**Hand-over: visit to a home water-safety customer**

The customer sells wireless leak sensors and wants what comes next: a smart valve actuator. It mounts on existing pipework and turns the lever of the quarter-turn ball valve already there, over Wi-Fi. Householders fit it themselves. Nobody cuts a pipe or changes a valve.

**Must fit**
- Steel pipe of 21.3, 26.9, 33.7 and 42.4 mm (1/2 to 1 1/4 inch).
- Levers 5 to 20 mm wide. The handle lies level with the top of the stem or higher. That level is 38 mm above the pipe axis on the smallest valves and 60 mm on the largest.
- Cramped cupboards: everything within 75 mm of the stem axis and 130 mm along it, moving parts included, pipe fixing and cable excluded.
- A 12 V, 1 A wall adapter with a 5.5 x 2.1 mm plug, on a lead of at least 1.2 m.

**Must do**
- 2.9 N m rated and 5.9 N m peak, for stiff valves.
- A 90 degree stroke within 10 s at rated torque, ending within 5 degrees of fully open or shut, with no end positions for the user to set.
- Stay put when power fails. The valve can then be turned by hand without tools, with no more than 25 N to free it.
- Work and pair at the unit itself, and show its state.
- Survive a jammed valve with nobody at home.
- 10,000 strokes. Indoors, IP20, occasional drips.

**Commercial**
- 100,000 a year.
- Factory cost of 12 euros with the pipe fixing, without the adapter.
- Under 500 g without the pipe fixing, since it hangs on the pipe.

**Who makes it**
We are an appliance-component maker with our own assembly lines and toolroom. Regional suppliers cover turning, die casting, stamping, moulding, extrusion, cold heading, powder metal, milling, gear cutting, wire forming, tube work, plating, heat treatment and circuit boards.

**Design reasoning**

## What a stiff valve asks

The output axis lies in line with the valve's stem. Pushing the lever 54.5 mm out takes 2.9 / 0.0545 = 53 N at rated torque and 108 N at peak. That force also tries to roll the unit round the pipe: with the lever 40 mm above the pipe axis, 108 x 0.040 = 4.3 N m.

10,000 strokes of about 6 s are some 17 hours of running, so a brushed motor will do. At 12 euros there is no case for a brushless one.

## Getting from a small motor to 5.9 N m

The motor is a 370 can: 12 V, 4,000 rpm free, 18 mN m stalled.

| Reducer | Result |
|---|---|
| Worm stage, total ratio 1,094, about 30% efficient | Peak needs 5.9 / (1,094 x 0.3) = 18 mN m, which is stall. Rejected |
| Planetary, five stages of 4:1 | Fifteen planets before any suns or rings. Rejected on cost |
| Folded spur train, about 50% efficient | Eight gear pieces. Chosen |

The ratio is 5.7 x 4 x 4 x 4 x 3 = 1,094.

- **Rated:** 2.9 / (1,094 x 0.5) = 5.3 mN m at 2,820 rpm, so 5.8 s a stroke.
- **Peak:** 10.8 mN m and about 10 s.
- **Jam:** a stalled motor would give 9.85 N m. The driver therefore chops the current at 0.45 A, which holds a jam to 5.9 N m at 50% efficiency. A freer train would push harder, so the limit has to be set from measured torque before release. After 15 s the controller switches off and reports it. It ends every run by backing the motor through the gears' backlash, so the teeth aren't left under load.

The first, second and third gears fold back and forth between two axles 17.5 mm apart. The motor stands beside the button board, and the main board is notched round it. That keeps the cover 65 mm tall.

## Letting a hand turn the valve

A slipping clutch must hold 5.9 N m, so a hand would have to beat that as well as the valve. A positive clutch doesn't have this fault.

The 15-tooth idler turns on a sliding pin with a pull ring. A 7 mm pull lifts it 1.0 mm clear of the sector, while 1.6 mm of tooth stays in the long drive pinion. On release it has only the sector to find again, and a small rock of the lever lets it drop in. The spring gives 8.5 N fitted and 19 N pulled.

The pin slides in a bush at the tip of a hollow cone. Its bored inner end slides on a 3 mm dowel, with 5 mm still engaged at full pull.

## Holding levers of any width

A fixed fork for 20 mm levers leaves 15 mm of slack on a 5 mm one: 15 / 54.5 rad = 15.8 degrees, against 5 allowed. So a flat arm has a cross slot with two pins, clamped 8 to 29 mm apart. The widest gap is 29 - 6.2 = 22.8 mm.

The arm's seat settles the shaft. On the flats of an M8 thread, 5.3 mm wide, the edges would bear 6 x 5,900 / (5.3² x 2.5) = 504 MPa, above the yield of S355. The flats therefore run on into the 10 mm journal. There they are 7.9 mm wide and 2.3 mm tall, and bear about 245 MPa even with the nut loose.

## Knowing open from shut

An encoder or potentiometer needs calibrating. Running into the valve's own stop loads that stop and the gears every time. Two long-stroke microswitches read cam lobes on the sector itself, so gear backlash doesn't count.

They trip 0.6 degrees before each end, and tolerances add up to 2.4. The arm's play on its flats adds 0.7, so 3.7 degrees at worst. Posts in the base stop the sector 3 degrees beyond each end, before a plunger bottoms.

## Four pipes, one pair of straps

Round seats would need a pair for each pipe size. Two stainless straps with 90 degree vee seats take all four. They bolt to an ear on the base, with packers and a riser for larger or taller valves. The pipe axis can then lie 57 to 87.5 mm from the base.

The straps are 3.5 mm thick. On 21.3 mm pipe they yield at an estimated pinch of 1,290 N. That is 912 N on each flank, so four flanks at friction 0.17 hold 4 x 912 x 0.17 x 10.65 = 6.6 N m. Peak torque asks 4.3 with the lever 40 mm above the pipe axis, and 108 x 0.050 = 5.4 at 50 mm, as high as the pins reach on this pipe. Straps 3 mm thick would yield at 950 N and hold 4.9, too little for a raised handle. Even at 3.5 mm, 5.4 N m needs 1,290 x 5.4 / 6.6 = 1,055 N of pinch, so a tightening torque for the bolts has to be worked out for the fitting instructions.

With two packers on the ear, the whole stack with straps, washers and nut takes up 30 mm of the ear bolt, so the bolt is 35 mm long.

## Materials and processes at 100,000 a year

| Pieces | Material | Process and what it asks |
|---|---|---|
| Base, riser | PA6-GF30 V0 | Moulded; draft, side cores; the base's bush seats reamed |
| Cover | ABS V0 | Moulded; walls taper about 4 degrees |
| Button; lens | ABS; PC | Moulded |
| Arm | Steel S355, nickel | Pierced and blanked in one stroke; flat |
| Output and drive shafts | Steel C45 | Turned, flats milled |
| Handle pins, clutch pin | Steel 23MnB4, nickel | Cold headed |
| Sector, idler, drive pinion and wheel, second and third gears | Sintered steel | Pressed and hardened; straight sides |
| First gear, spacers | Acetal | Moulded; gates off running faces |
| Motor pinion; clutch bush | Brass C360 | Turned, the pinion then hobbed |
| Gear plates | Galvanised DX51D | Stamped; bearing holes reamed |
| Clutch spring | Spring steel | Coiled, ends closed |
| Straps | Stainless 304 | Blanked and formed |
| Boards | FR4 | Etched, reflowed |

The cost aim decides the gears: six steel ones are pressed to shape, not cut. Acetal stops at the first gear because the next pinion's teeth see about 150 MPa.

The first four stages run between steel plates, since PA6 takes up water and would shift their centres. The first axle locates the motor plate with 0.03 mm of play and so sets the motor's mesh. The second has 0.07 mm and only stops the plate turning.

Output and drive shafts run in bought flanged bushes, the first, second and third gears on hardened 2 mm pins. With the lever at the pins' tips, the output bush sees at most about 450 N on 10 x 9 mm, or 5 MPa.

## Wires that never move

No wire crosses a moving joint. The lead enters through a strain relief and ends in the only XH plug. Motor, switches and button board use smaller PH plugs, so 12 V can't go into the wrong header. A loop in the button board's harness lets the cover be laid aside.

## Building and opening it

1. Fit pillars, bushes, pins and dowel to the inner plate. Mesh drive pinion, idler and sector in the open, then lay the spring on top.
2. Lower the base, with its bushes and switches, over output shaft and clutch pin.
3. Turn over and drive four screws. Stack the gears, then add the motor on its plate, the main board and the plugs.
4. Close the cover with four screws from below, then fit arm, pins and ring.

For service, the same four screws open it. Board and motor come out without disturbing the clutch.

## Check against the brief

| Target | Verdict |
|---|---|
| 2.9 and 5.9 N m | To be tested; both rest on 50% efficiency |
| Stroke within 10 s | Met by calculation, 5.8 s |
| Ends within 5 degrees | Met at the arm, 3.7 at worst. That leaves 1.2 mm for gaps between pins and lever; to be tested on valves |
| 75 mm round the stem, 130 mm along it | Met: 64 mm, and 115 mm with the ring pulled out |
| Under 500 g | Met, 400 g |
| Pipes and levers | Sizes met, for handles that rise up to 8 mm above the stem; higher ones don't all fit. Grip at peak torque on the smallest pipe with a raised handle is 6.6 N m with the straps tightened to their yield; the 5.4 asked takes 82% of that pinch. Not shown for a householder's tightening; to be tested on all four pipes |
| Freed by 25 N | Met at rest, 19 N. Missed if power fails under load: the teeth bind until the lever is eased. Before release the main board needs a capacitor that then backs the motor through the backlash; its size has to be worked out, and it takes room and money |
| Stays put without power | To be tested; no brake, only gear and valve friction |
| Jam | Current limit and time-out; to be tested |
| 12 V, 1 A, 1.2 m lead | Met: motor 0.45 A, electronics about 0.1 A; 1.35 m |
| Control and state at the unit | Met: button and two lamps |
| Fitted by householders, run over Wi-Fi | No pipe is cut and no valve changed, as the straps clamp round the pipe and the pins stand on either side of the lever. Fitting to be tried by householders, Wi-Fi reception in cupboards to be measured |
| IP20, drips | IP20 met; no seals, so drips to be tested |
| 10,000 strokes | To be tested |
| 12 euros | Not costed; pressed gears, stamped plates, brushed motor and one strap pair serve it |

The main board in the model still lacks the capacitor.

Weak spots still open:
- The clutch has no latch, so one hand holds the ring while the other turns the lever. If the buyer won't have that, it needs a latch.
- The riser's holes leave 4.5 mm steps in height. At the worst step the pins overlap a flat lever by only 3 mm. Unless that holds in a test at peak torque, the pins or the straps' slots must be longer.

Open point for the buyer: how far above the stem do the handles rise? For those that don't fit, the straps must be longer and their grip worked out again.

design.py (build123d, millimetres) builds the pieces and their assembly, and ends with product, the parts list, where each made piece names the folder of its shop programs. Its other words: bodies: what moves as one, the first standing still; joins: how the copies of a body hold; joints: a tree, each at 0 in the pose drawn; stops: copies that meet at the end of a range; couples: gears, screws, belts and cables; followers: pushed along until they touch; springs: their two ends; cables: drawn only; order: each copy with the way it comes from, and how far; show: about six seconds of the product at work; slack: loose by nature, but captive; beside: lies by the product; in_place: wound, tied or threaded where it sits; yearly: how many are made in a year; spec: the ratings, loads, sizes and flows of such a product; drives: what moves each axis; tools: tool points with their payload; tolerances: datums, sizes and fits that matter, by piece. Part 1 of 2:

FILE: design.py
"""Smart valve manipulator: a 12 V Wi-Fi actuator that turns the lever of a quarter-turn ball valve.

Unit frame: the origin is the middle of the underside, X runs along the arm, Y from clutch to output shaft,
Z out of the underside. Heights are measured along +Z, depths along -Z, into the housing.
"""

import math

from build123d import *


# ---------------------------------------------------------------- cover
COVER_W, COVER_R = 70, 10  # at the rim
COVER_TOP_W, COVER_TOP_R = 61, 24  # where the walls would meet the top
COVER_H, SHOULDER_R = 65, 8
COVER_WALL, RIM_GAP = 2, 0.2
CASE_PITCH = 53
CASE_SCREWS = [(sx * CASE_PITCH / 2, sy * CASE_PITCH / 2) for sx in (-1, 1) for sy in (-1, 1)]
CASE_BOSS_D, CASE_PILOT_DEPTH = 5.8, 22
TAPPING_PILOT, TAPPING_HOLE = 2.3, 3.2  # for 2.9 mm tapping screws
BUTTON_AT, LENS_AT = (5, -11), (-5, -11)
BUTTON_D, LENS_D, LENS_PLAY = 9, 3, 0.25
LENS_SKIRT_D, LENS_PARTING = 6.4, 2.5  # the skirt is widest at the parting line, where its gate stands clear of the board
PANEL_POSTS = [(-14, -11), (14, -11)]
PANEL_Z, PANEL_W, PANEL_H = 57.1, 36, 16  # the button board's top face, over the cover's rim
PANEL_PADS = [(-9.5, -14 + 2 * k) for k in range(4)]
PANEL_HOLE, PANEL_PAD_HOLE = 2.4, 0.8
KEY_H, KEY_PLUNGER_H, KEY_STROKE = 3.5, 0.8, 0.25  # 6 x 6 x 4.3 tactile switch
KEY_GAP = 0.45  # under the button, more than post, stem and key stray together
BUTTON_STROKE = KEY_GAP + KEY_STROKE

# ---------------------------------------------------------------- base
BASE_W, BASE_R, FLOOR = 65.4, 7.7, 2.5
RIB_H, RIB_T, FRAME_T, DRAFT = 4, 1.6, 2.2, 1
WELL_R = 4.8  # round the case screws and the strain relief
OUTPUT_AT = (5.5, 10.5)
BOSS_D, BOSS_H = 17.4, 6.5  # under the arm
CONE_D, CONE_TIP_D, CONE_SKIRT_H, CONE_H, CONE_SEAT = 22, 11, 5, 17, 14
RECESS_D, RECESS_H = 16.4, 2.3  # the back of the drive pinion's pocket
EAR_X, EAR_L, EAR_T, EAR_H, EAR_R = -22.5, 32, 7, 22, 3
EAR_DRAFT = 0.75
EAR_SLOT_W, EAR_SLOT_TRAVEL, EAR_SLOT_H = 6.6, 15, 15  # for the clamp's M6 bolt
GUSSET_X0, GUSSET_PITCH, GUSSET_T = -28, 3.6, 1.8
LEAD_AT, LEAD_D, LEAD_HOLE = (-28, -16.5), 3, 6
EJECTOR_D, EJECTOR_DEPTH, RECESS_MARK = 5, 0.15, (-10, -14.5)
EJECTOR_MARKS = [(-26, -6), (-17, -5.5), (20.5, -3.5), (22, -14.8), (15.5, -25.5), (-17, -26.2), (-16, 26.5)]
POSTS = [(-14, 23), (25, -4), (16.5, -22.5), (-21, -3)]  # carry the inner plate
POST_D, PEG_D, STOP_D, STOP_RADIUS = 6.2, 2.5, 4, 17

# ---------------------------------------------------------------- arm
STROKE, OVERTRAVEL = 90, 3  # between the end switches; beyond each end, to the sector's stop
ARM_Z, ARM_T, ARM_W = 7.5, 2.5, 18
ARM_HEAD_L, ARM_HEAD_W, ARM_TIP, ARM_CORNER_R = 42, 15, 61.5, 4
PIN_RADIUS, PIN_SPREAD, SLOT_W = 54.5, 29, 4.3
PIN_D, PIN_TIP_D, PIN_L = 5.6, 6.2, 16
PIN_WASHER_D, PIN_SEAT_T, PIN_WASHER_T, PIN_WASHER_TEETH = 8, 1, 0.8, 14
PIN_TAIL = 10.5  # tightened to 2 kN, a pin slips at 600 N, against the lever's 108 N
PIN_CROSS, PIN_CROSS_W, PIN_CROSS_DEPTH = 3.8, 1, 2  # a cross recess with straight walls
PIN_THREAD, PIN_THREAD_PITCH = 4, 0.7
SLOT_TRAVEL = PIN_SPREAD + PIN_THREAD - SLOT_W

# ---------------------------------------------------------------- gears
PRESSURE_ANGLE = 20
COARSE, PINION_Z, SECTOR_Z, SECTOR_TEETH = 0.8, 15, 45, 13
MEDIUM, SMALL_Z, WHEEL_Z, SHIFT = 0.7, 10, 40, 0.45
FINE, MOTOR_Z, FIRST_Z = 0.5, 10, 57
BACKLASH, TIP_CUT = 0.08, 0.1  # in modules; off each gear, and off the tips of those with a positive shift
LOBE_RADIUS, LOBE_R, LOBE_ANGLE = 13, 1.5, 39.5  # the sector's two switch cams, and how far off X each stands at its end of the stroke
SECTOR_HALF_SPAN = 180 * SECTOR_TEETH / SECTOR_Z
STOP_ANGLE = SECTOR_HALF_SPAN - 90 + STROKE / 2 + OVERTRAVEL + math.degrees(math.asin(STOP_D / 2 / STOP_RADIUS))
SECTOR_TURN = -90 - STROKE / 2  # from the arm to the sector's middle tooth
RATIO = SECTOR_Z / PINION_Z * (WHEEL_Z / SMALL_Z) ** 3 * FIRST_Z / MOTOR_Z  # 1094 to 1
RATED_TORQUE, PEAK_TORQUE, EFFICIENCY = 2.9, 5.9, 0.5  # N m at the output
MOTOR_RPM, STALL_TORQUE, IDLE_AMPS, STALL_AMPS = 4000, 0.018, 0.07, 0.7  # idle; N m
# The driver chops the motor's current at 0.45 A, so a jammed valve gets the peak torque, and not the 9.9 N m of a stalled motor.
LIMIT_AMPS = IDLE_AMPS + (STALL_AMPS - IDLE_AMPS) * PEAK_TORQUE / (STALL_TORQUE * RATIO * EFFICIENCY)
RATED_SPEED = 6 * MOTOR_RPM / RATIO * (1 - RATED_TORQUE / (STALL_TORQUE * RATIO * EFFICIENCY))  # degrees a second


def polar(centre, radius, angle):
    return (centre[0] + radius * math.cos(math.radians(angle)), centre[1] + radius * math.sin(math.radians(angle)))


def bearing(start, end):
    return math.degrees(math.atan2(end[1] - start[1], end[0] - start[0]))


CLUTCH_AT = polar(OUTPUT_AT, COARSE * (SECTOR_Z + PINION_Z) / 2, -90)
DRIVE_AT = polar(CLUTCH_AT, COARSE * PINION_Z, 180)
STAGE_PITCH, MOTOR_PITCH, TRAIN_ANGLE = MEDIUM * (SMALL_Z + WHEEL_Z) / 2, FINE * (MOTOR_Z + FIRST_Z) / 2, 65
AXLE_A = polar(DRIVE_AT, STAGE_PITCH, TRAIN_ANGLE + 30)
AXLE_B = polar(DRIVE_AT, STAGE_PITCH, TRAIN_ANGLE - 30)
MOTOR_AT = polar(AXLE_A, MOTOR_PITCH, TRAIN_ANGLE - math.degrees(math.asin(STAGE_PITCH / 2 / MOTOR_PITCH)))
MOTOR_TURN = bearing(AXLE_A, MOTOR_AT) + 90
MOTOR_D, MOTOR_L, MOTOR_PILOT, MOTOR_SCREW_PITCH, MOTOR_THREAD_L, MOTOR_TAG_R = 24.4, 30.8, 6.4, 17, 3.6, 8.5  # 370 frame
MOTOR_SCREWS = [polar(MOTOR_AT, side * MOTOR_SCREW_PITCH / 2, MOTOR_TURN) for side in (1, -1)]
STOPS = [polar(OUTPUT_AT, STOP_RADIUS, angle) for angle in (STOP_ANGLE, 180 - STOP_ANGLE)]

# ---------------------------------------------------------------- depths and widths of the gear train
FLANGE_T, END_PLAY, SHIM_T, CLIP_T = 1, 0.1, 0.5, 0.7
SECTOR_DEPTH, SECTOR_W, IDLER_W, DRIVE_PINION_W = 2.9, 6, 5.5, 8.6
GEAR_END = SECTOR_DEPTH + SECTOR_W
PLATE_DEPTH, PLATE_T = GEAR_END + END_PLAY + FLANGE_T, 2
PLATE_TOP = PLATE_DEPTH + PLATE_T
DRIVE_WHEEL_DEPTH, DRIVE_WHEEL_W = PLATE_TOP + FLANGE_T + END_PLAY, 3.6
# Wheels that pass each other stand 0.7 apart or more, and each axle's stack has 0.4 of play or more.
THIRD_DEPTH, THIRD_PINION_W, THIRD_WHEEL_W = 12.4, 5.1, 2.2
SECOND_DEPTH, SECOND_PINION_W, SECOND_WHEEL_W = 17.5, 2.9, 2.2
FIRST_DEPTH, FIRST_PINION_W, FIRST_WHEEL_W = 19.8, 3.5, 1.7
MOTOR_PINION_DEPTH, MOTOR_PINION_W, MOTOR_PINION_BORE = 23.2, 2.6, 2
PILLAR_L, MOTOR_PLATE_T, POST_L, BOARD_T = 16, 1.5, 8, 1.6
MOTOR_PLATE_DEPTH = PLATE_DEPTH + PILLAR_L
MOTOR_DEPTH = MOTOR_PLATE_DEPTH + MOTOR_PLATE_T
BOARD_DEPTH = MOTOR_DEPTH + POST_L
BOARD_TOP = BOARD_DEPTH + BOARD_T
AXLE_D, AXLE_L, GEAR_BORE, SPACER_D, SPACER_BORE = 2, 18, 2.1, 4.4, 2.2
THRUST_D, THRUST_T = 5, 0.8  # the first gear's washer keeps its web, with the gates' vestiges of 0.5 at most, off the motor plate
# The first axle locates the motor plate, and with it the motor's mesh; the second only clocks it, and has room for the scatter of their distance.
AXLE_A_PLAY, AXLE_B_PLAY, AXLE_POSITION = 0.03, 0.07, 0.04  # in the motor plate; the zone in which the jig holds their holes in both plates
LONG_SPACER_L = SECOND_DEPTH - 2 * END_PLAY - PLATE_TOP
SHORT_SPACER_DEPTH = SECOND_DEPTH + SECOND_PINION_W + SECOND_WHEEL_W + END_PLAY
SHORT_SPACER_L = MOTOR_PLATE_DEPTH - END_PLAY - SHORT_SPACER_DEPTH

# ---------------------------------------------------------------- shafts and bushes
RUNNING, HARD_PLAY, PRESS = 0.05, 0.1, 0.04  # play of a journal, and of a bore that is hardened; grip of a seat
KNURL = 0.01  # by which a knurled seat is drawn larger than its bore
FLAT_PLAY = 0.03  # in a sintered hub: the knurl's crests grip and the flats drive, so the fit itself gives the hub 120 MPa, and not enough to split it
LEAD_IN, LAND = 0.3, 0.2  # a bore's chamfer, and the flat at its foot
SHAFT_TIP, SHAFT_THREAD, SHAFT_PITCH, SHAFT_FLATS, SHAFT_THREAD_END = 19.5, 8, 1.25, 6, 11.4
# Wrapped flanged bushes to ISO 3547: bore, outside, flange, length, flange thickness. They stand PRESS over their outside
MAIN_BUSH, PLATE_BUSH, TOP_BUSH = (10, 12, 18, 9, FLANGE_T), (6, 8, 12, 4, FLANGE_T), (3, 4.5, 7, 4, 0.75)
MAIN_SEAT, MAIN_BUSH_Z = MAIN_BUSH[1] - 0.03, FLANGE_T + 0.5 - SECTOR_DEPTH  # reamed; the sector keeps the flange in, 0.5 away
# The arm sits on the flats where they run through the main journal, 7.9 wide: their edges bear 245 MPa at peak torque, even with the nut loose
ARM_SEAT_TOP, ARM_HOLE_D, ARM_HOLE_FLATS = ARM_Z + ARM_T - 0.2, MAIN_BUSH[0] - RUNNING + 0.1, SHAFT_FLATS + 0.1
SEAT_D, SEAT_FLATS, SHAFT_END, CLIP_GROOVE_D = 9, 6.5, 15.7, 5  # the sector's flats bear 170 MPa at peak torque
CLIP_DEPTH = PLATE_DEPTH - FLANGE_T + PLATE_BUSH[3] + SHIM_T + END_PLAY
DRIVE_FLATS, DRIVE_NECK, DRIVE_START, DRIVE_END = 4.6, 4.4, 0.4, 28.5
DRIVE_SHOULDER = MOTOR_DEPTH + TOP_BUSH[4] - TOP_BUSH[3] - 2 * END_PLAY  # under the top bush, which holds the shaft down

# ---------------------------------------------------------------- clutch
CLUTCH_PIN_D, CLUTCH_TIP, RING_Z, RING_HOLE = 4.9, 24, 21, 2.2
COLLAR_D, CLUTCH_STROKE = 8, 7
# The pin's inner end is bored, and slides on a dowel in the inner plate. Pulled right out, it still has 5 mm of the dowel in it
DOWEL_D, DOWEL_L, DOWEL_BORE, DOWEL_BORE_L = 3, 14, 3.1, 12.5
CLUTCH_BORE, GUIDE_D, GUIDE_FLANGE_D, GUIDE_L = 5, 7, 10.4, 8
GUIDE_SEAT = GUIDE_D - 0.07  # reamed, for the knurled end of the clutch bush
RING_D, RING_WIRE = 21, 1.4
SPRING_D, SPRING_WIRE, SPRING_COILS, SPRING_FREE = 9.2, 0.8, 4.5, 22  # 8.5 N fitted, 19 N pulled
IDLER_DEPTH = GEAR_END - IDLER_W
SPRING_DEPTH = IDLER_DEPTH - 1
SPRING_L = CONE_SEAT + SPRING_DEPTH

# ---------------------------------------------------------------- end switches, 12.8 x 5.8 x 6.5 subminiature with a long-stroke plunger
SWITCH_Y, SWITCH_PITCH, SWITCH_L, SWITCH_T, SWITCH_H = 26.5, 6.5, 12.8, 5.8, 6.5
SWITCH_SCREWS = [(OUTPUT_AT[0] + (k - 1.5) * SWITCH_PITCH, SWITCH_Y) for k in range(4)]
SWITCH_FACE, TERMINAL_PITCH = 5, 5.08
PLUNGER_X, PLUNGER_R, PLUNGER_L, PLUNGER_OUT = -2.5, 1, 3.4, 2.4  # from between the holes; out of the face when it is free
PLUNGER_TRIP, PLUNGER_STROKE = 0.8, 2.1
# A lobe pushes its plunger in by 0.24 mm a degree: 0.8 and the trip come 0.6 degrees before the stroke's end, 1.6 at the sector's stop.
# Switch (0.2), base, sector and screws (0.25 each way) stray by 0.56 mm or 2.4 degrees at worst, so every switch trips before
# that stop and none is crushed on it, with nothing to set.


def plunger_travel(lobe_angle):
    """How far a lobe holds its plunger in."""
    x, y = polar((0, 0), LOBE_RADIUS, lobe_angle)
    nose = y + math.sqrt((LOBE_R + PLUNGER_R) ** 2 - (x - SWITCH_PITCH + PLUNGER_X) ** 2) - PLUNGER_R
    return nose - (SWITCH_Y - SWITCH_FACE - PLUNGER_OUT - OUTPUT_AT[1])


PLUNGER_PRESSED = plunger_travel(LOBE_ANGLE)

# ---------------------------------------------------------------- plates and main board
PILLARS = [(-20, 17.5), (23, 6), (9.5, -23.5)]
PILLAR_D, M3_HOLE, PLATE_CORNER_R = 4.2, 3.2, 3
PLATE_OUTLINE = [(-26, -18), (-15, -29), (17.5, -29), (30, -16.5), (30, 22), (-8.5, 22), (-8.5, 28.5), (-17, 28.5), (-26, 19.5)]
MOTOR_PLATE_OUTLINE = [(-14, -18), (5, -29), (15.5, -29), (15.5, -3), (28.5, 1), (28.5, 10), (15, 25), (-20.5, 25), (-25.5, 20), (-25.5, 13)]
BOARD_W, BOARD_R, BOARD_NOTCH_W = 55, 15, 26.4
# JST headers: pitch, the board's holes, the pins' side, width, length beyond the end pins, height, height with the plug in.
# The supply alone has the larger XH, which goes into none of the PH headers.
JST = {"PH": (2, 0.75, 0.5, 4.5, 1.95, 6, 8), "XH": (2.5, 1, 0.64, 5.75, 2.45, 7, 9.8)}
SOCKETS = {"power": ((-21.5, -11.5), 2, "XH"), "motor": ((-12.5, 9.5), 2, "PH"), "switches": ((-12.5, 19.5), 4, "PH"), "panel": ((-3.5, -11), 4, "PH")}
WIRE_D, WIRE_BEND = 1.1, 3.5

RELIEF_L, RELIEF_END = 9, 5
JACK_AT, JACK_ANGLE, JACK_L = Vector(-78, 0.5, 40.5), 52, 30
JACK_SLOTS, JACK_SLOT_PITCH, JACK_RIBS, JACK_RIB_PITCH = 4, 2, 6, 0.9
WAIST, WAIST_ANGLE, WAIST_W, WAIST_DEPTH, TIE_D = Vector(-80.5, -1, 26.5), 33, 14.5, 18.5, 1.2
LOOP_R = 9.5
LOOPS = [  # centre x, y, z; heading; roll
    (-89.5, -6, 14, 210, -60), (-53, -5.5, 38, -3, 35), (-96.5, -12.5, 10, 190, 50), (-48.5, -6.5, 31.5, 1, 25), (-98, -3, 14, 195, -55),
    (-51.5, -4, 31, -8, 55), (-99.5, -11, 17, 202, 40), (-46.5, 8, 39.5, 1, -30), (-99.5, 1.5, 20, 199, 40), (-49.5, 7.5, 49, 12, 80),
    (-96.5, 4.5, 16, 211, 145), (-54.5, 4.5, 35.5, 12, 60), (-98, 11, 19, 199, -60), (-63, 12, 32.5, 20, -30), (-96.5, 11, 12.5, 189, -60),
]
LANES = [  # of each strand in the waist: across, back
    (-5.5, -1), (0.5, -7.5), (-3.5, -6), (2, -3), (-5.5, 2.5), (-1, -5), (-2.5, -2.5), (2.5, 0),
    (-3, 4), (5.5, -1), (-3, 0.5), (0.5, 4), (0, 7.5), (2.5, 6), (-2.5, 6.5), (5, 2),
]

STRAP_W, STRAP_T, STRAP_BEND_R, STRAP_CORNER_R = 15, 3.5, 3, 3
VEE_ANGLE, VEE_DEPTH, VEE_R = 45, 11.5, 9  # the seat's flanks, the depth at which they would meet, and its round crown
STRAP_THREAD, STRAP_HOLE, STRAP_END = 6, 6.6, 6.4
PIPE_SLOT, EAR_SLOT = (-27, -25), (42, 46.5)  # from the pipe's axis; the nut strap is tapped at the inner end of the first
PACKER_D, PACKER_T, WASHER_D, WASHER_T = 15, 4, 12, 1.6
PIPE_BOLT_L, EAR_BOLT_L, RISER_BOLT_L = 45, 35, 50
# For tall valves the riser caps the ear's outer end, and the straps are bolted to one of its holes, beyond the base and the valve's body.
RISER_T, RISER_REACH, RISER_WALL, RISER_NOTCH_R = 16, 16.5, 3.5, 1.5
RISER_HOLES = [8 + 9 * k for k in range(3)]  # from the ear's slot toward the pipe
FORK_L, FORK_R, FORK_PLAY = 9, 6.4, 0.1
EAR_END = (EAR_L - EAR_SLOT_TRAVEL) / 2  # beyond the bolt at the outer end of its slot
#   valve    pipe   straps stand   they are bolted on            pipe's axis from the underside   room under the shaft's tip
#   1/2      21.3    7.1 apart     ear (6.6)                     57 to 61.5                       37.5 to 42
#   3/4      26.9   15.0           ear and 2 packers (14.6)      57 to 61.5                       37.5 to 42
#                                  or riser (16)                 65 to 69.5                       45.5 to 50
#   1        33.7   24.1           riser and 2 packers (24)      65 to 87.5                       45.5 to 68
#   1 1/4    42.4   34.7           riser and 4 packers (32)      69.5 to 87.5                     50 to 68
# The straps' slots leave steps of 4.5 between the riser's holes, which the 16 mm pins take up.
# The straps lie within 2 degrees of parallel on each size, and both bolts squeeze the pipe. They yield at a pinch of 1290 N
# on the smallest, where their four flanks hold 6.6 N m even when greasy (friction 0.17); peak torque asks 4 to 5.4 there.
CLAMP_AT, RISER_AT, KIT_TURN, EAR_BOLT_AT = (-7, 112), (23, 142), -35, (-5, 77)
PACKERS = [(-23, 82), (-23, 99), (-27, 151), (-21, 166)]

TILT = math.degrees(math.atan((COVER_W - COVER_TOP_W) / 2 / COVER_H))
POSE = Rot(90 - TILT, 0, 0) * Pos(0, COVER_W / 2, RIM_GAP)
MIN = (Align.CENTER, Align.CENTER, Align.MIN)
MAX = (Align.CENTER, Align.CENTER, Align.MAX)


def outward(at, height, turn=0):
    """The place of a piece whose z points out of the underside."""
    return POSE * Pos(*at, height) * Rot(0, 0, turn)


def inward(at, depth, turn=0):
    """The place of a piece whose z points into the housing."""
    return POSE * Pos(*at, -depth) * Rot(0, 0, turn) * Rot(180, 0, 0)


def flipped(*points):
    """Points of the unit frame, as a piece that stands inward has them."""
    return [(x, -y) for x, y in points]


def point(at, height):
    return list(outward(at, height).position)


def way(x, y, z):
    return list((POSE * Pos(x, y, z)).position - POSE.position)


def heading(angle):
    return Vector(math.cos(math.radians(angle)), 0, math.sin(math.radians(angle)))


def socket_pins(name):
    (x, y), count, series = SOCKETS[name]
    return [(x, y + (k - (count - 1) / 2) * JST[series][0]) for k in range(count)]


# ================================================================ sketches and features that pieces share
def turned(profile):
    """The half section [(r, z), ...] of a round piece."""
    with BuildSketch(Plane.XZ) as half:
        Polygon(*profile, align=None)
    return half.sketch


def tooth_edges(module, teeth, shift, numbers):
    """Involute teeth with round roots, from the foot of the first tooth to the foot of the last. Tooth 0 lies on +x."""
    alpha, pitch_r, step = math.radians(PRESSURE_ANGLE), module * teeth / 2, 360 / teeth
    base_r = pitch_r * math.cos(alpha)
    tip_r = pitch_r + module * (1 + shift - TIP_CUT * (shift > 0))
    root_r = pitch_r + module * (shift - 1.25)
    foot_r = root_r + 0.25 * module
    start_r = max(base_r, foot_r)

    def half_angle(r):
        roll = math.acos(min(1, base_r / r))
        return math.degrees((math.pi / 2 + 2 * shift * math.tan(alpha) - BACKLASH) / teeth + math.tan(alpha) - alpha - math.tan(roll) + roll)

    def at(r, angle):
        return polar((0, 0), r, angle)

    radii = [start_r + (tip_r - start_r) * f for f in (0, 0.1, 0.3, 0.6, 1)]
    foot, land, edges = half_angle(foot_r), half_angle(tip_r), []
    for k in numbers:
        middle = k * step
        for side in (-1, 1):
            edges.append(Edge.make_spline([Vector(at(r, middle + side * half_angle(r))) for r in radii]))
            if start_r > foot_r:
                edges.append(Edge.make_line(at(foot_r, middle + side * foot), at(start_r, middle + side * foot)))
        edges.append(Edge.make_three_point_arc(at(tip_r, middle - land), at(tip_r, middle), at(tip_r, middle + land)))
        if k != numbers[-1] or len(numbers) == teeth:
            edges.append(Edge.make_three_point_arc(at(foot_r, middle + foot), at(root_r, middle + step / 2), at(foot_r, middle + step - foot)))
    return edges, at(foot_r, numbers[-1] * step + foot)


def gear(module, teeth, shift=0):
    return Face(Wire(tooth_edges(module, teeth, shift, range(teeth))[0]))


def pressed_gear(outline, bore, width):
    """A sintered gear of one level. The lead-in at each end of its bore ends in a flat land."""
    with BuildPart() as part:
        extrude(outline, amount=width)
        mouth = offset(bore, LAND + LEAD_IN, kind=Kind.INTERSECTION, mode=Mode.PRIVATE)
        extrude(mouth, amount=LEAD_IN, taper=45, mode=Mode.SUBTRACT)
        extrude(Pos(Z=width) * mouth, amount=-LEAD_IN, taper=45, mode=Mode.SUBTRACT)
        extrude(bore, amount=width, mode=Mode.SUBTRACT)
    return part.part


def circle(d):
    with BuildSketch() as section:
        Circle(d / 2)
    return section.sketch


def flatted(d, flats):
    """A round with two flats, which lie along x."""
    with BuildSketch() as section:
        Circle(d / 2)
        Rectangle(d + 1, flats, mode=Mode.INTERSECT)
    return section.sketch


def cross(span, width):
    with BuildSketch() as section:
        Rectangle(span, width)
        Rectangle(width, span)
    return section.sketch


def rib(start, end, thickness=RIB_T):
    with BuildSketch() as section:
        with Locations(((start[0] + end[0]) / 2, (start[1] + end[1]) / 2)):
            Rectangle(math.dist(start, end), thickness, rotation=bearing(start, end))
    return section.sketch


def drafted(d, height):
    """The diameter of a moulded round at that height over its root."""
    return d - 2 * height * math.tan(math.radians(DRAFT))


def pilot(d, depth):
    """A cored hole, from z = 0 up, with half a degree of draft."""
    with BuildPart() as part:
        Cone(d / 2, d / 2 - depth * math.tan(math.radians(0.55)), depth, align=MIN)
    return part.part


def gusset(x, root_y, toe_y, height):
    """A sloping rib that stands at root_y and runs out on the floor at toe_y."""
    with BuildPart() as part:
        with BuildSketch():
            with Locations((x, (root_y + toe_y) / 2)):
                Rectangle(GUSSET_T, abs(toe_y - root_y))
        with BuildSketch(Plane.XY.offset(height)):
            with Locations((x, root_y + math.copysign(0.4, toe_y - root_y))):
                Rectangle(drafted(GUSSET_T, height), 0.4)
        loft(ruled=True)
    return part.part


def ear_slot(length):
    """The slot for the clamp's bolt, drafted for a side core that leaves toward +y."""
    with BuildPart() as part:
        with BuildSketch(Plane.XZ.offset(-OUTPUT_AT[1] - length + EAR_T / 2)):
            with Locations((EAR_X, EAR_SLOT_H)):
                SlotCenterToCenter(EAR_SLOT_TRAVEL, 2 * EAR_SLOT_W - drafted(EAR_SLOT_W, length))
        extrude(amount=length, taper=DRAFT)
    return part.part


def cone_room():
    """The hollow of the clutch cone, which takes the spring and the pulled idler"""
    return turned([(0, -FLOOR), (8.5, -FLOOR), (8.3, 4.5), (4.9, CONE_SEAT - 1), (4.85, CONE_SEAT), (0, CONE_SEAT)])


# ================================================================ housing
def make_base(stock=0):
    """stock: what the mould leaves in the two seats, a side, for the reamer."""
    ox, oy = OUTPUT_AT
    cy = CLUTCH_AT[1]
    edge = BASE_W / 2 - FRAME_T / 2
    gussets = [GUSSET_X0 + k * GUSSET_PITCH for k in range(8)]
    rail_y, ear_left, ear_right = oy - EAR_T / 2 - 0.6, EAR_X - EAR_L / 2, EAR_X + EAR_L / 2

    def field(width, well_r):
        with BuildSketch() as outline:
            Rectangle(width, width)
            with Locations([(x + math.copysign(10, x), y + math.copysign(10, y)) for x, y in CASE_SCREWS]):
                RectangleRounded(20 + 2 * well_r, 20 + 2 * well_r, well_r, mode=Mode.SUBTRACT)
            with Locations((LEAD_AT[0] - 10, LEAD_AT[1] - 10)):
                RectangleRounded(20 + 2 * well_r, 20 + 2 * well_r, well_r, mode=Mode.SUBTRACT)
        return outline.sketch

    ribs = [((ox + dx, oy), (ox + dx, edge)) for dx in (-3.8, 3.8)]
    ribs += [((ox + dx, oy), (ox + dx, cy)) for dx in (-6.7, 0, 6.7)]
    ribs += [((ear_right - 1, oy + dy), (edge, oy + dy)) for dy in (-3.8, 3.8)]
    ribs += [((ox + dx, cy), (ox + dx, -edge)) for dx in (-18.6, -11.1, -3.6, 3.9)]
    ribs += [((gussets[2], rail_y), (gussets[2], cy + 2.5)), ((gussets[5], rail_y), (gussets[5], cy))]
    ribs += [((-edge, cy + 2.5), (edge, cy + 2.5)), ((ox, cy - 4.8), (edge, cy - 4.8)), ((-22.5, cy - 7.8), (DRIVE_AT[0], cy - 7.8))]

    with BuildPart() as part:
        # floor, frame and ribs of the underside
        with BuildSketch():
            RectangleRounded(BASE_W, BASE_W, BASE_R)
        extrude(amount=-FLOOR, taper=TILT)
        extrude(field(BASE_W, WELL_R), amount=RIB_H, taper=DRAFT)
        extrude(Pos(Z=RIB_H) * field(BASE_W - 2 * FRAME_T, WELL_R + RIB_T), amount=-RIB_H, taper=DRAFT, mode=Mode.SUBTRACT)
        for start, end in ribs:
            extrude(rib(start, end), amount=RIB_H, taper=DRAFT)
        with Locations(DRIVE_AT):
            Cone(RECESS_D / 2 + RIB_T, drafted(RECESS_D + 2 * RIB_T, RIB_H) / 2, RIB_H, align=MIN)
        with Locations((*DRIVE_AT, RIB_H)):
            Cone(drafted(RECESS_D, RIB_H - RECESS_H) / 2, RECESS_D / 2, RIB_H - RECESS_H, align=MAX, mode=Mode.SUBTRACT)
        with Locations(OUTPUT_AT):
            Cone(BOSS_D / 2, drafted(BOSS_D, BOSS_H) / 2, BOSS_H, align=MIN)
        with Locations(SWITCH_SCREWS):
            Cone(2.4, 2.3, 3, align=MIN)
        cone = turned([(0, 0), (CONE_D / 2, 0), (drafted(CONE_D, CONE_SKIRT_H) / 2, CONE_SKIRT_H), (CONE_TIP_D / 2, CONE_H), (0, CONE_H)])
        revolve(Pos(CLUTCH_AT) * cone, Axis((*CLUTCH_AT, 0), (0, 0, 1)))

        # mounting ear with its step and gussets, which end under the straps of the clamp
        with BuildSketch():
            with Locations((EAR_X, oy)):
                Rectangle(EAR_L, EAR_T)
        extrude(amount=EAR_H, taper=EAR_DRAFT)
        fillet(part.edges().group_by(Axis.Z)[-1].filter_by(Axis.Y), EAR_R)
        extrude(rib((ear_left + 0.3, rail_y), (ox, rail_y), 2.4), amount=RIB_H, taper=DRAFT)
        for x in gussets[:6]:
            add(gusset(x, oy + EAR_T / 2 - 0.8, oy + 9, RIB_H))
        for x in gussets[6:]:
            add(gusset(x, oy + EAR_T / 2 + 0.2, oy + 9, RIB_H))
        for k, reach in ((0, 8), (1, 12), (3, 8), (4, 12), (6, 12), (7, 12)):
            add(gusset(gussets[k], rail_y - 0.3, oy - reach, RIB_H))
        add(ear_slot(EAR_T), mode=Mode.SUBTRACT)

        # ejector marks
        with Locations(EJECTOR_MARKS):
            Cylinder(EJECTOR_D / 2, EJECTOR_DEPTH, align=MAX, mode=Mode.SUBTRACT)
        with Locations([(EAR_X + side * 10.5, oy, EAR_H) for side in (-1, 1)] + [(*RECESS_MARK, RECESS_H)]):
            Cylinder(EJECTOR_D / 2 - 0.3, EJECTOR_DEPTH, align=MAX, mode=Mode.SUBTRACT)

        # inside: grease walls, posts, and the sector's stops with the pegs that locate the inner plate
        wall = edge - 1.2
        inner_ribs = [((-wall, -9), (-wall, 20)), ((wall, -20), (wall, 20)), ((-20, -wall), (20, -wall))]
        inner_ribs += [(POSTS[1], (wall, POSTS[1][1])), (POSTS[2], (POSTS[2][0], -wall)), (POSTS[3], (-wall, POSTS[3][1]))]
        inner_ribs += [(STOPS[0], (wall, STOPS[0][1])), (STOPS[0], polar(STOPS[0], 7, 70)), (STOPS[1], POSTS[0])]
        for start, end in inner_ribs:
            extrude(Pos(Z=-FLOOR) * rib(start, end), amount=FLOOR + 1 - PLATE_DEPTH, taper=DRAFT)
        post_h = PLATE_DEPTH - FLOOR
        with Locations([(*at, -FLOOR) for at in POSTS]):
            Cone(drafted(POST_D, post_h) / 2, POST_D / 2, post_h, align=MAX)
        with Locations([(*at, -FLOOR) for at in STOPS]):
            Cone(drafted(STOP_D, post_h) / 2, STOP_D / 2, post_h, align=MAX)
        with Locations([(*at, -PLATE_DEPTH) for at in STOPS]):
            Cylinder(PEG_D / 2, PLATE_T + 0.5, align=MAX)
        chamfer(part.edges().group_by(Axis.Z)[0], 0.4)

        # rooms for the idler and the drive pinion, six ribs that stop the pulled idler (three always meet teeth), and the ear's cores
        revolve(Pos(CLUTCH_AT) * cone_room(), Axis((*CLUTCH_AT, 0), (0, 0, 1)), mode=Mode.SUBTRACT)
        with Locations((*DRIVE_AT, -FLOOR)):
            Cone(7.4, 7.3, FLOOR + 0.2, align=MIN, mode=Mode.SUBTRACT)
        stop_z = CLUTCH_STROKE - IDLER_DEPTH
        for angle in range(0, 360, 60):
            add(Pos(CLUTCH_AT) * Rot(Z=angle) * idler_stop(stop_z))
        with BuildSketch(Plane.XY.offset(-FLOOR)):
            with Locations((EAR_X + 3.8, oy)):
                with GridLocations(7.5, 0, 3, 1):
                    Rectangle(5.8, 2.8)
            with Locations((ear_left + 3.6, oy)):
                Rectangle(3.4, 2.8)
        extrude(amount=FLOOR + 8.5, taper=DRAFT, mode=Mode.SUBTRACT)
        with Locations([(EAR_X + side * (EAR_L / 2 - 3), oy, 8.5) for side in (-1, 1)]):
            add(pilot(2, EAR_H - 11), mode=Mode.SUBTRACT)

        # seats and holes
        seat_r, flange_r = MAIN_SEAT / 2 - stock, MAIN_BUSH[2] / 2 + 0.2
        seat = turned([(0, -FLOOR), (flange_r, -FLOOR), (flange_r, MAIN_BUSH_Z), (seat_r + stock + 0.3, MAIN_BUSH_Z), (seat_r, MAIN_BUSH_Z + stock + 0.3), (seat_r, BOSS_H), (0, BOSS_H)])
        revolve(Pos(OUTPUT_AT) * seat, Axis((*OUTPUT_AT, 0), (0, 0, 1)), mode=Mode.SUBTRACT)
        guide_r = GUIDE_SEAT / 2 - stock
        guide = turned([(0, CONE_SEAT), (guide_r, CONE_SEAT), (guide_r, CONE_H - stock - 0.3), (guide_r + stock + 0.3, CONE_H), (0, CONE_H)])
        revolve(Pos(CLUTCH_AT) * guide, Axis((*CLUTCH_AT, 0), (0, 0, 1)), mode=Mode.SUBTRACT)
        with Locations(CASE_SCREWS):
            Cylinder(TAPPING_HOLE / 2, FLOOR, align=MAX, mode=Mode.SUBTRACT)
        with Locations(LEAD_AT):
            Cylinder(LEAD_HOLE / 2, FLOOR, align=MAX, mode=Mode.SUBTRACT)
        with Locations([(*at, -PLATE_DEPTH) for at in POSTS]):
            add(pilot(TAPPING_PILOT, post_h + 0.7), mode=Mode.SUBTRACT)
        with Locations([(*at, -FLOOR) for at in SWITCH_SCREWS]):
            add(pilot(1.6, FLOOR + 2.2), mode=Mode.SUBTRACT)
    return part.part


def idler_stop(z):
    """A rib inside the cone, from its end at z up into the wall"""
    with BuildPart() as part:
        for height, inner, outer, thickness in ((z, 5.3, 9.5, 1.4), (CONE_SEAT - 1.5, 5.1, 6, 1.7)):
            with BuildSketch(Plane.XY.offset(height)):
                with Locations(((inner + outer) / 2, 0)):
                    Rectangle(outer - inner, thickness)
        loft(ruled=True)
    return part.part


def cover_body(inset):
    """The cover's outside, or with the wall as inset the room in it."""
    share = (COVER_H - inset) / COVER_H
    with BuildPart() as part:
        with BuildSketch():
            RectangleRounded(COVER_W - 2 * inset, COVER_W - 2 * inset, COVER_R - inset)
        with BuildSketch(Plane.XY.offset(COVER_H - inset)):
            width = COVER_W + (COVER_TOP_W - COVER_W) * share - 2 * inset
            RectangleRounded(width, width, COVER_R + (COVER_TOP_R - COVER_R) * share - inset)
        loft(ruled=True)
        fillet(part.edges().group_by(Axis.Z)[-1], SHOULDER_R - inset)
    return part.part


def cover_room():
    """The inside of the cover, less its bosses and posts."""
    boss_z, roof = FLOOR - RIM_GAP, COVER_H - COVER_WALL
    with BuildPart() as part:
        add(cover_body(COVER_WALL))
        with Locations([(*at, boss_z) for at in CASE_SCREWS]):
            Cone(CASE_BOSS_D / 2, CASE_BOSS_D / 2 + 0.55, roof - boss_z, align=MIN, mode=Mode.SUBTRACT)
        reach = CASE_PITCH / math.sqrt(2)
        for angle in range(45, 360, 90):
            web = rib(polar((0, 0), reach, angle), polar((0, 0), reach + 8, angle), 1.7)
            extrude(Pos(Z=boss_z + 20) * web, amount=-19, taper=DRAFT / 2, mode=Mode.SUBTRACT)
        with Locations([(*at, PANEL_Z) for at in flipped(*PANEL_POSTS)]):
            Cone(2.2, 2.3, roof - PANEL_Z, align=MIN, mode=Mode.SUBTRACT)
    return part.part


def make_cover():
    roof = COVER_H - COVER_WALL
    with BuildPart() as part:
        add(cover_body(0))
        add(cover_room(), mode=Mode.SUBTRACT)
        with Locations([(*at, FLOOR - RIM_GAP) for at in CASE_SCREWS]):
            add(pilot(TAPPING_PILOT, CASE_PILOT_DEPTH), mode=Mode.SUBTRACT)
        with Locations([(*at, PANEL_Z) for at in flipped(*PANEL_POSTS)]):
            add(pilot(1.75, roof - PANEL_Z), mode=Mode.SUBTRACT)
        for at, d in zip(flipped(BUTTON_AT, LENS_AT), (BUTTON_D + 0.4, LENS_D + 0.2)):
            with Locations((*at, roof)):
                Cylinder(d / 2, COVER_WALL, align=MIN, mode=Mode.SUBTRACT)
    return part.part


def make_button():
    """z = 0 is the face of its flange that bears on the cover"""
    r, top, stem = BUTTON_D / 2, COVER_WALL + 1, PANEL_Z + KEY_H + KEY_PLUNGER_H + KEY_GAP - COVER_H + COVER_WALL
    with BuildPart() as part:
        revolve(turned([(0, stem), (1, stem), (1.1, top - 1.5), (r - 1.4, top - 1.5), (r - 1.3, -1), (r + 1.3, -1), (r + 1.3, 0), (r, 0), (r - 0.05, top), (0, top)]))
        fillet(part.edges().group_by(Axis.Z)[-1], 0.6)
    return part.part


def make_lens():
    """A light pipe whose skirt stands on the button board, over both lamps"""
    r, skirt, roof, top = LENS_D / 2, LENS_SKIRT_D / 2, COVER_H - COVER_WALL - PANEL_Z - LENS_PLAY, COVER_H - PANEL_Z + 0.3
    with BuildPart() as part:
        revolve(turned([(2.1, 0), (skirt - 0.05, 0), (skirt, LENS_PARTING), (skirt - 0.1, roof), (r, roof), (r - 0.05, top), (0, top), (0, roof - 1.2), (2, roof - 1.2)]))
        fillet(part.edges().group_by(Axis.Z)[-1], 0.5)
    return part.part


# ================================================================ arm and output shaft
def arm_outline():
    """Corners (x, y, radius) of the arm's blank."""
    neck = ARM_TIP - ARM_HEAD_W
    half = [(-ARM_W / 2, ARM_W / 2, ARM_W / 2), (neck, ARM_W / 2, ARM_CORNER_R), (neck, ARM_HEAD_L / 2, ARM_CORNER_R), (ARM_TIP, ARM_HEAD_L / 2, ARM_CORNER_R)]
    return [(x, -y, r) for x, y, r in half] + half[::-1]


def make_arm():
    with BuildPart() as part:
        with BuildSketch() as blank:
            Rectangle(ARM_TIP, ARM_W, align=(Align.MIN, Align.CENTER))
            with Locations((ARM_TIP - ARM_HEAD_W / 2, 0)):
                Rectangle(ARM_HEAD_W, ARM_HEAD_L)
            fillet(blank.vertices().filter_by_position(Axis.X, 1, ARM_TIP), ARM_CORNER_R)
            Circle(ARM_W / 2)
            add(flatted(ARM_HOLE_D, ARM_HOLE_FLATS), mode=Mode.SUBTRACT)
            with Locations((PIN_RADIUS, 0)):
                SlotCenterToCenter(SLOT_TRAVEL, SLOT_W, rotation=90, mode=Mode.SUBTRACT)
        extrude(amount=ARM_T)
    return part.part


def handle_pin_profile(tail_d=PIN_THREAD):
    r, tail = PIN_D / 2, tail_d / 2
    return [(0, -PIN_TAIL), (tail - 0.4, -PIN_TAIL), (tail, 0.4 - PIN_TAIL), (tail, 0), (r, 0), (r, PIN_L - 2), (PIN_TIP_D / 2, PIN_L - 1), (PIN_TIP_D / 2, PIN_L - 0.3), (PIN_TIP_D / 2 - 0.3, PIN_L), (0, PIN_L)]


def make_handle_pin():
    with BuildPart() as part:
        revolve(turned(handle_pin_profile()))
        extrude(Pos(Z=PIN_L) * cross(PIN_CROSS, PIN_CROSS_W), amount=-PIN_CROSS_DEPTH, mode=Mode.SUBTRACT)
    return part.part


def make_output_shaft():
    """z = 0 lies in the underside of the base. The sector's seat is knurled."""
    thread, journal, seat, end = SHAFT_THREAD / 2, (MAIN_BUSH[0] - RUNNING) / 2, SEAT_D / 2, (PLATE_BUSH[0] - RUNNING) / 2
    with BuildPart() as part:
        revolve(turned([
            (0, SHAFT_TIP), (thread - 0.8, SHAFT_TIP), (thread, SHAFT_TIP - 0.8), (thread, ARM_SEAT_TOP),
            (journal - 0.3, ARM_SEAT_TOP), (journal, ARM_SEAT_TOP - 0.3), (journal, -SECTOR_DEPTH),
            (seat, -SECTOR_DEPTH), (seat, 0.4 - GEAR_END), (seat - 0.4, -GEAR_END),
            (end, -GEAR_END), (end, 0.4 - SHAFT_END), (end - 0.4, -SHAFT_END), (0, -SHAFT_END)]))
        with BuildSketch(Plane.XY.offset(-CLIP_DEPTH)):  # groove for a DIN 6799 clip
            Circle(end + 1)
            Circle(CLIP_GROOVE_D / 2, mode=Mode.SUBTRACT)
        extrude(amount=-CLIP_T - 0.05, mode=Mode.SUBTRACT)
        for flats, z0, z1 in ((SHAFT_FLATS, ARM_Z, SHAFT_TIP), (SEAT_FLATS, -GEAR_END, -SECTOR_DEPTH)):
            with Locations([(0, side * (flats / 2 + 1), z0) for side in (-1, 1)]):
                Box(12, 2, z1 - z0, align=MIN, mode=Mode.SUBTRACT)
    return part.part


def sector_outline():
    """Thirteen teeth of the output wheel, with a cam lobe for each end switch"""
    teeth, last = tooth_edges(COARSE, SECTOR_Z, 0, range(-(SECTOR_TEETH // 2), SECTOR_TEETH // 2 + 1))
    half_span, rim, lobe_span = SECTOR_HALF_SPAN, LOBE_RADIUS + LOBE_R, STROKE / 2 + LOBE_ANGLE
    lobe = polar((0, 0), LOBE_RADIUS, lobe_span)
    with BuildSketch() as outline:
        with BuildLine():
            add(teeth)
            side = [
                Polyline(last, polar((0, 0), COARSE * (SECTOR_Z / 2 - 1.25), half_span), polar((0, 0), rim, half_span)),
                CenterArc((0, 0), rim, half_span, lobe_span - half_span),
                CenterArc(lobe, LOBE_R, lobe_span, 90),
                Line(polar(lobe, LOBE_R, lobe_span + 90), (-LOBE_R / math.sin(math.radians(lobe_span)), 0)),
            ]
            mirror(side, Plane.XZ)
        make_face()
        Circle(SEAT_D / 2 + 3.5)
    return outline.sketch.rotate(Axis.Z, SECTOR_TURN)


def sector_bore():
    return flatted(SEAT_D - KNURL, SEAT_FLATS + FLAT_PLAY)


def make_sector():
    return pressed_gear(sector_outline(), sector_bore(), SECTOR_W)


# ================================================================ clutch
def clutch_pin_profile():
    r, collar = CLUTCH_PIN_D / 2, COLLAR_D / 2
    return [(0, -PLATE_DEPTH), (collar, -PLATE_DEPTH), (collar, -GEAR_END), (r, -GEAR_END), (r, CLUTCH_TIP - 0.5), (r - 0.5, CLUTCH_TIP), (0, CLUTCH_TIP)]


def make_clutch_pin():
    bore, end = DOWEL_BORE / 2, DOWEL_BORE_L - PLATE_DEPTH
    with BuildPart() as part:
        revolve(turned(clutch_pin_profile()))
        drilled = [(0, -PLATE_DEPTH), (bore + LEAD_IN, -PLATE_DEPTH), (bore, LEAD_IN - PLATE_DEPTH), (bore, end), (0, end + 0.6 * bore)]
        revolve(turned(drilled), mode=Mode.SUBTRACT)
        with Locations((0, 0, RING_Z)):
            Cylinder(RING_HOLE / 2, 2 * CLUTCH_PIN_D, rotation=(0, 90, 0), mode=Mode.SUBTRACT)
    return part.part


def make_clutch_bush():
    """z = 0 is the face of its flange that sits on the cone."""
    bore, r, flange, end = CLUTCH_BORE / 2, GUIDE_D / 2, GUIDE_FLANGE_D / 2, FLANGE_T - GUIDE_L
    with BuildPart() as part:
        revolve(turned([(bore, end + 0.3), (bore + 0.3, end), (r - 0.3, end), (r, end + 0.3), (r, 0), (flange, 0), (flange, FLANGE_T - 0.3), (flange - 0.3, FLANGE_T), (bore, FLANGE_T)]))
    return part.part


def make_idler():
    """The sliding pinion. The ends of its teeth at z = 0 are chamfered to enter the sector"""
    tip = COARSE * (PINION_Z / 2 + 1)
    with BuildPart() as part:
        add(pressed_gear(gear(COARSE, PINION_Z), circle(CLUTCH_BORE), IDLER_W))
        revolve(turned([(tip - 1, 0), (tip + 0.2, 0), (tip + 0.2, 0.6)]), mode=Mode.SUBTRACT)
    return part.part


def make_spring():
    with BuildPart() as part:
        Cylinder(SPRING_D / 2, SPRING_L, align=MIN)
        Cylinder(SPRING_D / 2 - SPRING_WIRE, SPRING_L, align=MIN, mode=Mode.SUBTRACT)
    return part.part


def make_ring():
    with BuildPart() as part:
        Torus((RING_D - RING_WIRE) / 2, RING_WIRE / 2)
    return part.part


# ================================================================ reducer
def drive_wheel_bore():
    return flatted(PLATE_BUSH[0] - RUNNING - KNURL, DRIVE_FLATS + FLAT_PLAY)


def drive_pinion_bore():
    """The hardened pinion slides onto the flats, and its pocket keeps it there."""
    return flatted(PLATE_BUSH[0] - RUNNING + HARD_PLAY, DRIVE_FLATS + HARD_PLAY)


def pinion():
    return gear(MEDIUM, SMALL_Z, SHIFT)


def wheel():
    return gear(MEDIUM, WHEEL_Z, -SHIFT)


def make_drive_shaft():
    """Stands inward; z is the depth. The wheel's seat is knurled."""
    r, end, shoulder = (PLATE_BUSH[0] - RUNNING) / 2, (TOP_BUSH[0] - RUNNING) / 2, DRIVE_WHEEL_DEPTH + DRIVE_WHEEL_W
    with BuildPart() as part:
        revolve(turned([
            (0, DRIVE_START), (r - 0.4, DRIVE_START), (r, DRIVE_START + 0.4), (r, shoulder - 0.4), (r - 0.4, shoulder),
            (DRIVE_NECK / 2, shoulder), (DRIVE_NECK / 2, DRIVE_SHOULDER), (end, DRIVE_SHOULDER), (end, DRIVE_END - 0.4), (end - 0.4, DRIVE_END), (0, DRIVE_END)]))
        for z0, z1 in ((DRIVE_START, GEAR_END), (DRIVE_WHEEL_DEPTH, shoulder)):
            with Locations([(0, side * (DRIVE_FLATS / 2 + 1), z0) for side in (-1, 1)]):
                Box(8, 2, z1 - z0, align=MIN, mode=Mode.SUBTRACT)
    return part.part


def make_drive_pinion():
    return pressed_gear(gear(COARSE, PINION_Z), drive_pinion_bore(), DRIVE_PINION_W)


def make_drive_wheel():
    return pressed_gear(wheel(), drive_wheel_bore(), DRIVE_WHEEL_W)


def cluster(pinion_w, teeth, wheel_w):
    """A 10-tooth pinion under a wheel with those teeth."""
    with BuildPart() as part:
        extrude(pinion(), amount=pinion_w)
        extrude(Pos(Z=pinion_w) * teeth, amount=wheel_w)
        Cylinder(GEAR_BORE / 2, pinion_w + wheel_w, align=MIN, mode=Mode.SUBTRACT)
    return part.part


def make_third_gear():
    return cluster(THIRD_PINION_W, wheel(), THIRD_WHEEL_W)


def make_second_gear():
    return cluster(SECOND_PINION_W, wheel(), SECOND_WHEEL_W)


def make_first_gear():
    return cluster(FIRST_PINION_W, gear(FINE, FIRST_Z, -SHIFT), FIRST_WHEEL_W)


def make_motor_pinion():
    with BuildPart() as part:
        extrude(gear(FINE, MOTOR_Z, SHIFT), amount=MOTOR_PINION_W)
        Cylinder(MOTOR_PINION_BORE / 2, MOTOR_PINION_W, align=MIN, mode=Mode.SUBTRACT)
    return part.part


def spacer(length):
    """Drafted both ways from its middle, where the gate lies, so both ends are clean faces and it goes on either way up."""
    bore, end = SPACER_BORE / 2, drafted(SPACER_D, length / 2) / 2
    with BuildPart() as part:
        revolve(turned([(bore, 0), (end, 0), (SPACER_D / 2, length / 2), (end, length), (bore, length)]))
    return part.part


def make_long_spacer():
    return spacer(LONG_SPACER_L)


def make_short_spacer():
    return spacer(SHORT_SPACER_L)


# Holes of the plates as (place, diameter): those that are punched, and those that are reamed after it.
PLATE_PUNCHED = [(at, TAPPING_HOLE) for at in POSTS] + [(at, PEG_D + 0.1) for at in STOPS] + [(at, PILLAR_D) for at in PILLARS]
PLATE_REAMED = [(OUTPUT_AT, PLATE_BUSH[1]), (DRIVE_AT, PLATE_BUSH[1]), (CLUTCH_AT, DOWEL_D), (AXLE_A, AXLE_D), (AXLE_B, AXLE_D)]
MOTOR_PLATE_PUNCHED = [(at, M3_HOLE) for at in PILLARS + MOTOR_SCREWS] + [(MOTOR_AT, MOTOR_PILOT + 0.1)]
MOTOR_PLATE_REAMED = [(DRIVE_AT, TOP_BUSH[1]), (AXLE_A, AXLE_D + AXLE_A_PLAY), (AXLE_B, AXLE_D + AXLE_B_PLAY)]

def plate(outline, thickness, holes):
    with BuildPart() as part:
        with BuildSketch() as blank:
            Polygon(*outline, align=None)
            fillet(blank.vertices(), PLATE_CORNER_R)
            for at, d in holes:
                with Locations(at):
                    Circle(d / 2, mode=Mode.SUBTRACT)
        extrude(amount=thickness)
    return part.part


def make_inner_plate():
    return plate(PLATE_OUTLINE, PLATE_T, PLATE_PUNCHED + PLATE_REAMED)


def make_motor_plate():
    return plate(MOTOR_PLATE_OUTLINE, MOTOR_PLATE_T, MOTOR_PLATE_PUNCHED + MOTOR_PLATE_REAMED)


# ================================================================ boards
def main_board_outline():
    with BuildSketch() as outline:
        RectangleRounded(BOARD_W, BOARD_W, BOARD_R)
        with Locations(flipped(MOTOR_AT)):
            Circle(BOARD_NOTCH_W / 2, mode=Mode.SUBTRACT)
            Rectangle(BOARD_NOTCH_W, BOARD_W, align=(Align.CENTER, Align.MAX), mode=Mode.SUBTRACT)
            Rectangle(BOARD_W, BOARD_W, align=(Align.MIN, Align.MAX), mode=Mode.SUBTRACT)
    return outline.sketch


def panel_outline():
    with BuildSketch() as outline:
        with Locations(flipped((0, BUTTON_AT[1]))):
            RectangleRounded(PANEL_W, PANEL_H, 3)
    return outline.sketch


def make_main_board():
    with BuildPart() as part:
        extrude(main_board_outline(), amount=BOARD_T)
        with Locations(flipped(*PILLARS)):
            Hole(M3_HOLE / 2)
        for name, (_, _, series) in SOCKETS.items():
            with Locations(flipped(*socket_pins(name))):
                Hole(JST[series][1] / 2)
    return part.part


def make_button_board():
    with BuildPart() as part:
        extrude(panel_outline(), amount=BOARD_T)
        with Locations(flipped(*PANEL_POSTS)):
            Hole(PANEL_HOLE / 2)
        with Locations(flipped(*PANEL_PADS)):
            Hole(PANEL_PAD_HOLE / 2)
    return part.part


# ================================================================ pipe clamp
def strap_side(lift, beyond=0):
    """All that lies under one face of the strap, seen from its edge: two flat ends, and the pipe's seat between them."""
    x0, x1, flank = PIPE_SLOT[0] - STRAP_END - beyond, EAR_SLOT[1] + STRAP_END + beyond, math.radians(VEE_ANGLE)
    top = VEE_DEPTH + lift / math.cos(flank)
    foot = (top - lift) / math.tan(flank)
    with BuildSketch() as side:
        Polygon((x0, -VEE_DEPTH), (x1, -VEE_DEPTH), (x1, lift), (foot, lift), (0, top), (-foot, lift), (x0, lift), align=None)
        fillet(side.vertices().sort_by(Axis.Y)[-1], VEE_R + lift)
        fillet(side.vertices().filter_by(lambda v: abs(abs(v.X) - foot) < 0.01), STRAP_BEND_R + STRAP_T - lift)
    return side.sketch


def strap(slots):
    with BuildPart() as part:
        with BuildSketch(Plane.XZ):
            add(strap_side(STRAP_T))
            add(strap_side(0), mode=Mode.SUBTRACT)
        extrude(amount=STRAP_W / 2, both=True)
        ends = part.edges().filter_by(Axis.Z).group_by(Axis.X)
        fillet(ends[0] + ends[-1], STRAP_CORNER_R)
        with BuildSketch():
            for x0, x1 in slots:
                with Locations(((x0 + x1) / 2, 0)):
                    SlotCenterToCenter(x1 - x0, STRAP_HOLE)
        extrude(amount=STRAP_T, mode=Mode.SUBTRACT)
    return part.part


def make_plain_strap():
    return strap([PIPE_SLOT, EAR_SLOT])


def make_nut_strap():
    with BuildPart() as part:
        add(strap([EAR_SLOT]))
        with Locations((PIPE_SLOT[1], 0, STRAP_T)):
            Hole(STRAP_THREAD / 2)
    return part.part


def ear_room(length):
    """The outer end of the ear with its play, as the riser has it, drafted for a side core that leaves toward -y."""
    top, end = EAR_H - EAR_SLOT_H + FORK_PLAY, EAR_END + FORK_PLAY
    thickness = EAR_T - 2 * EAR_H * math.tan(math.radians(EAR_DRAFT)) + 2 * FORK_PLAY
    with BuildPart() as part:
        with BuildSketch(Plane.XZ.offset(-top)):
            with Locations((end, 0)):
                Rectangle(length, thickness, align=(Align.MAX, Align.CENTER))
        extrude(amount=length, taper=-EAR_DRAFT)
    return part.part


def make_riser():
    """The origin lies on the ear bolt, which runs along z; x points away from the valve, y toward the pipe."""
    root, rail_w = EAR_H - EAR_SLOT_H + FORK_PLAY + RISER_WALL, STRAP_HOLE + 2 * RISER_WALL
    first, last, lane, end = RISER_HOLES[0], RISER_HOLES[-1], RISER_REACH - rail_w / 2, EAR_END + FORK_PLAY + RISER_WALL
    with BuildPart() as part:
        # the fork for the ear, and the rail for the straps
        with BuildSketch() as body:
            Polygon((-FORK_L, -FORK_R), (end, -FORK_R), (end, root), (-FORK_L, root), align=None)
            with Locations((RISER_REACH, (first + last) / 2)):
                SlotCenterToCenter(last - first, rail_w, rotation=90)
            for corner in ((-FORK_L, -FORK_R), (end, -FORK_R), (-FORK_L, root)):
                fillet(body.vertices().sort_by_distance(corner)[0], RISER_WALL)
            for notch in ((end, first - rail_w / 2), (lane, root)):
                fillet(body.vertices().sort_by_distance(notch)[0], RISER_NOTCH_R)
        extrude(amount=RISER_T / 2, both=True, taper=DRAFT)
        # the web that braces the rail
        with BuildSketch():
            Polygon((RISER_WALL - FORK_L, root - 1), (lane + 1, root - 1), (lane + 1, last), align=None)
        extrude(amount=RISER_WALL / 2, both=True, taper=DRAFT)
        with BuildSketch():
            with Locations((0, 0), *((RISER_REACH, y) for y in RISER_HOLES)):
                Circle(STRAP_HOLE / 2)
        extrude(amount=RISER_T / 2, both=True, taper=-EAR_DRAFT, mode=Mode.SUBTRACT)
        add(ear_room(EAR_L), mode=Mode.SUBTRACT)
    return part.part


# ================================================================ bought parts
def pan_screw(d, length, head_d, head_h, tapping=True):
    tip, lead = (0.1 * d, 0.8 * d) if tapping else (0.38 * d, 0.12 * d)
    with BuildPart() as part:
        revolve(turned([(0, -length), (tip, -length), (d / 2, lead - length), (d / 2, 0), (head_d / 2, 0), (head_d / 2, head_h), (0, head_h)]))
        fillet(part.edges().group_by(Axis.Z)[-1], 0.5 * head_h)
        extrude(Pos(Z=head_h) * cross(0.58 * head_d, 0.15 * head_d), amount=-0.6 * head_h, mode=Mode.SUBTRACT)
    return part.part


def hexagon(across, height, bevel):
    corner = across / math.sqrt(3)
    with BuildPart() as part:
        with BuildSketch():
            RegularPolygon(corner, 6)
        extrude(amount=height)
        revolve(turned([(0, 0), (across / 2 - 0.1, 0), (corner + 0.1, bevel), (corner + 0.1, height - bevel), (across / 2 - 0.1, height), (0, height)]), mode=Mode.INTERSECT)
    return part.part


def nut(d, across, height):
    with BuildPart() as part:
        add(hexagon(across, height, 0.1 * d))
        Hole(d / 2)
    return part.part


def hex_bolt(d, length, across, height):
    with BuildPart() as part:
        add(hexagon(across, height, 0.1 * d))
        Cylinder(d / 2, length, align=MAX)
        chamfer(part.edges().group_by(Axis.Z)[0], 0.1 * d)
    return part.part


def washer(bore, outside, thickness, split=0):
    with BuildPart() as part:
        with BuildSketch():
            Circle(outside / 2)
            Circle(bore / 2, mode=Mode.SUBTRACT)
            if split:
                Rectangle(outside, split, align=(Align.MIN, Align.CENTER), mode=Mode.SUBTRACT)
        extrude(amount=thickness)
    return part.part


def bush(bore, outside, flange, length, flange_t):
    """z = 0 is the face of the flange that bears on the housing; the sleeve points to +z."""
    r, end = (outside + PRESS) / 2, length - flange_t
    with BuildPart() as part:
        revolve(turned([
            (bore / 2 + 0.3, -flange_t), (flange / 2, -flange_t), (flange / 2, 0), (r, 0), (r, end - 0.5),
            (r - 0.2, end), (bore / 2 + 0.1, end), (bore / 2, end - 0.1), (bore / 2, 0.3 - flange_t)]))
    return part.part
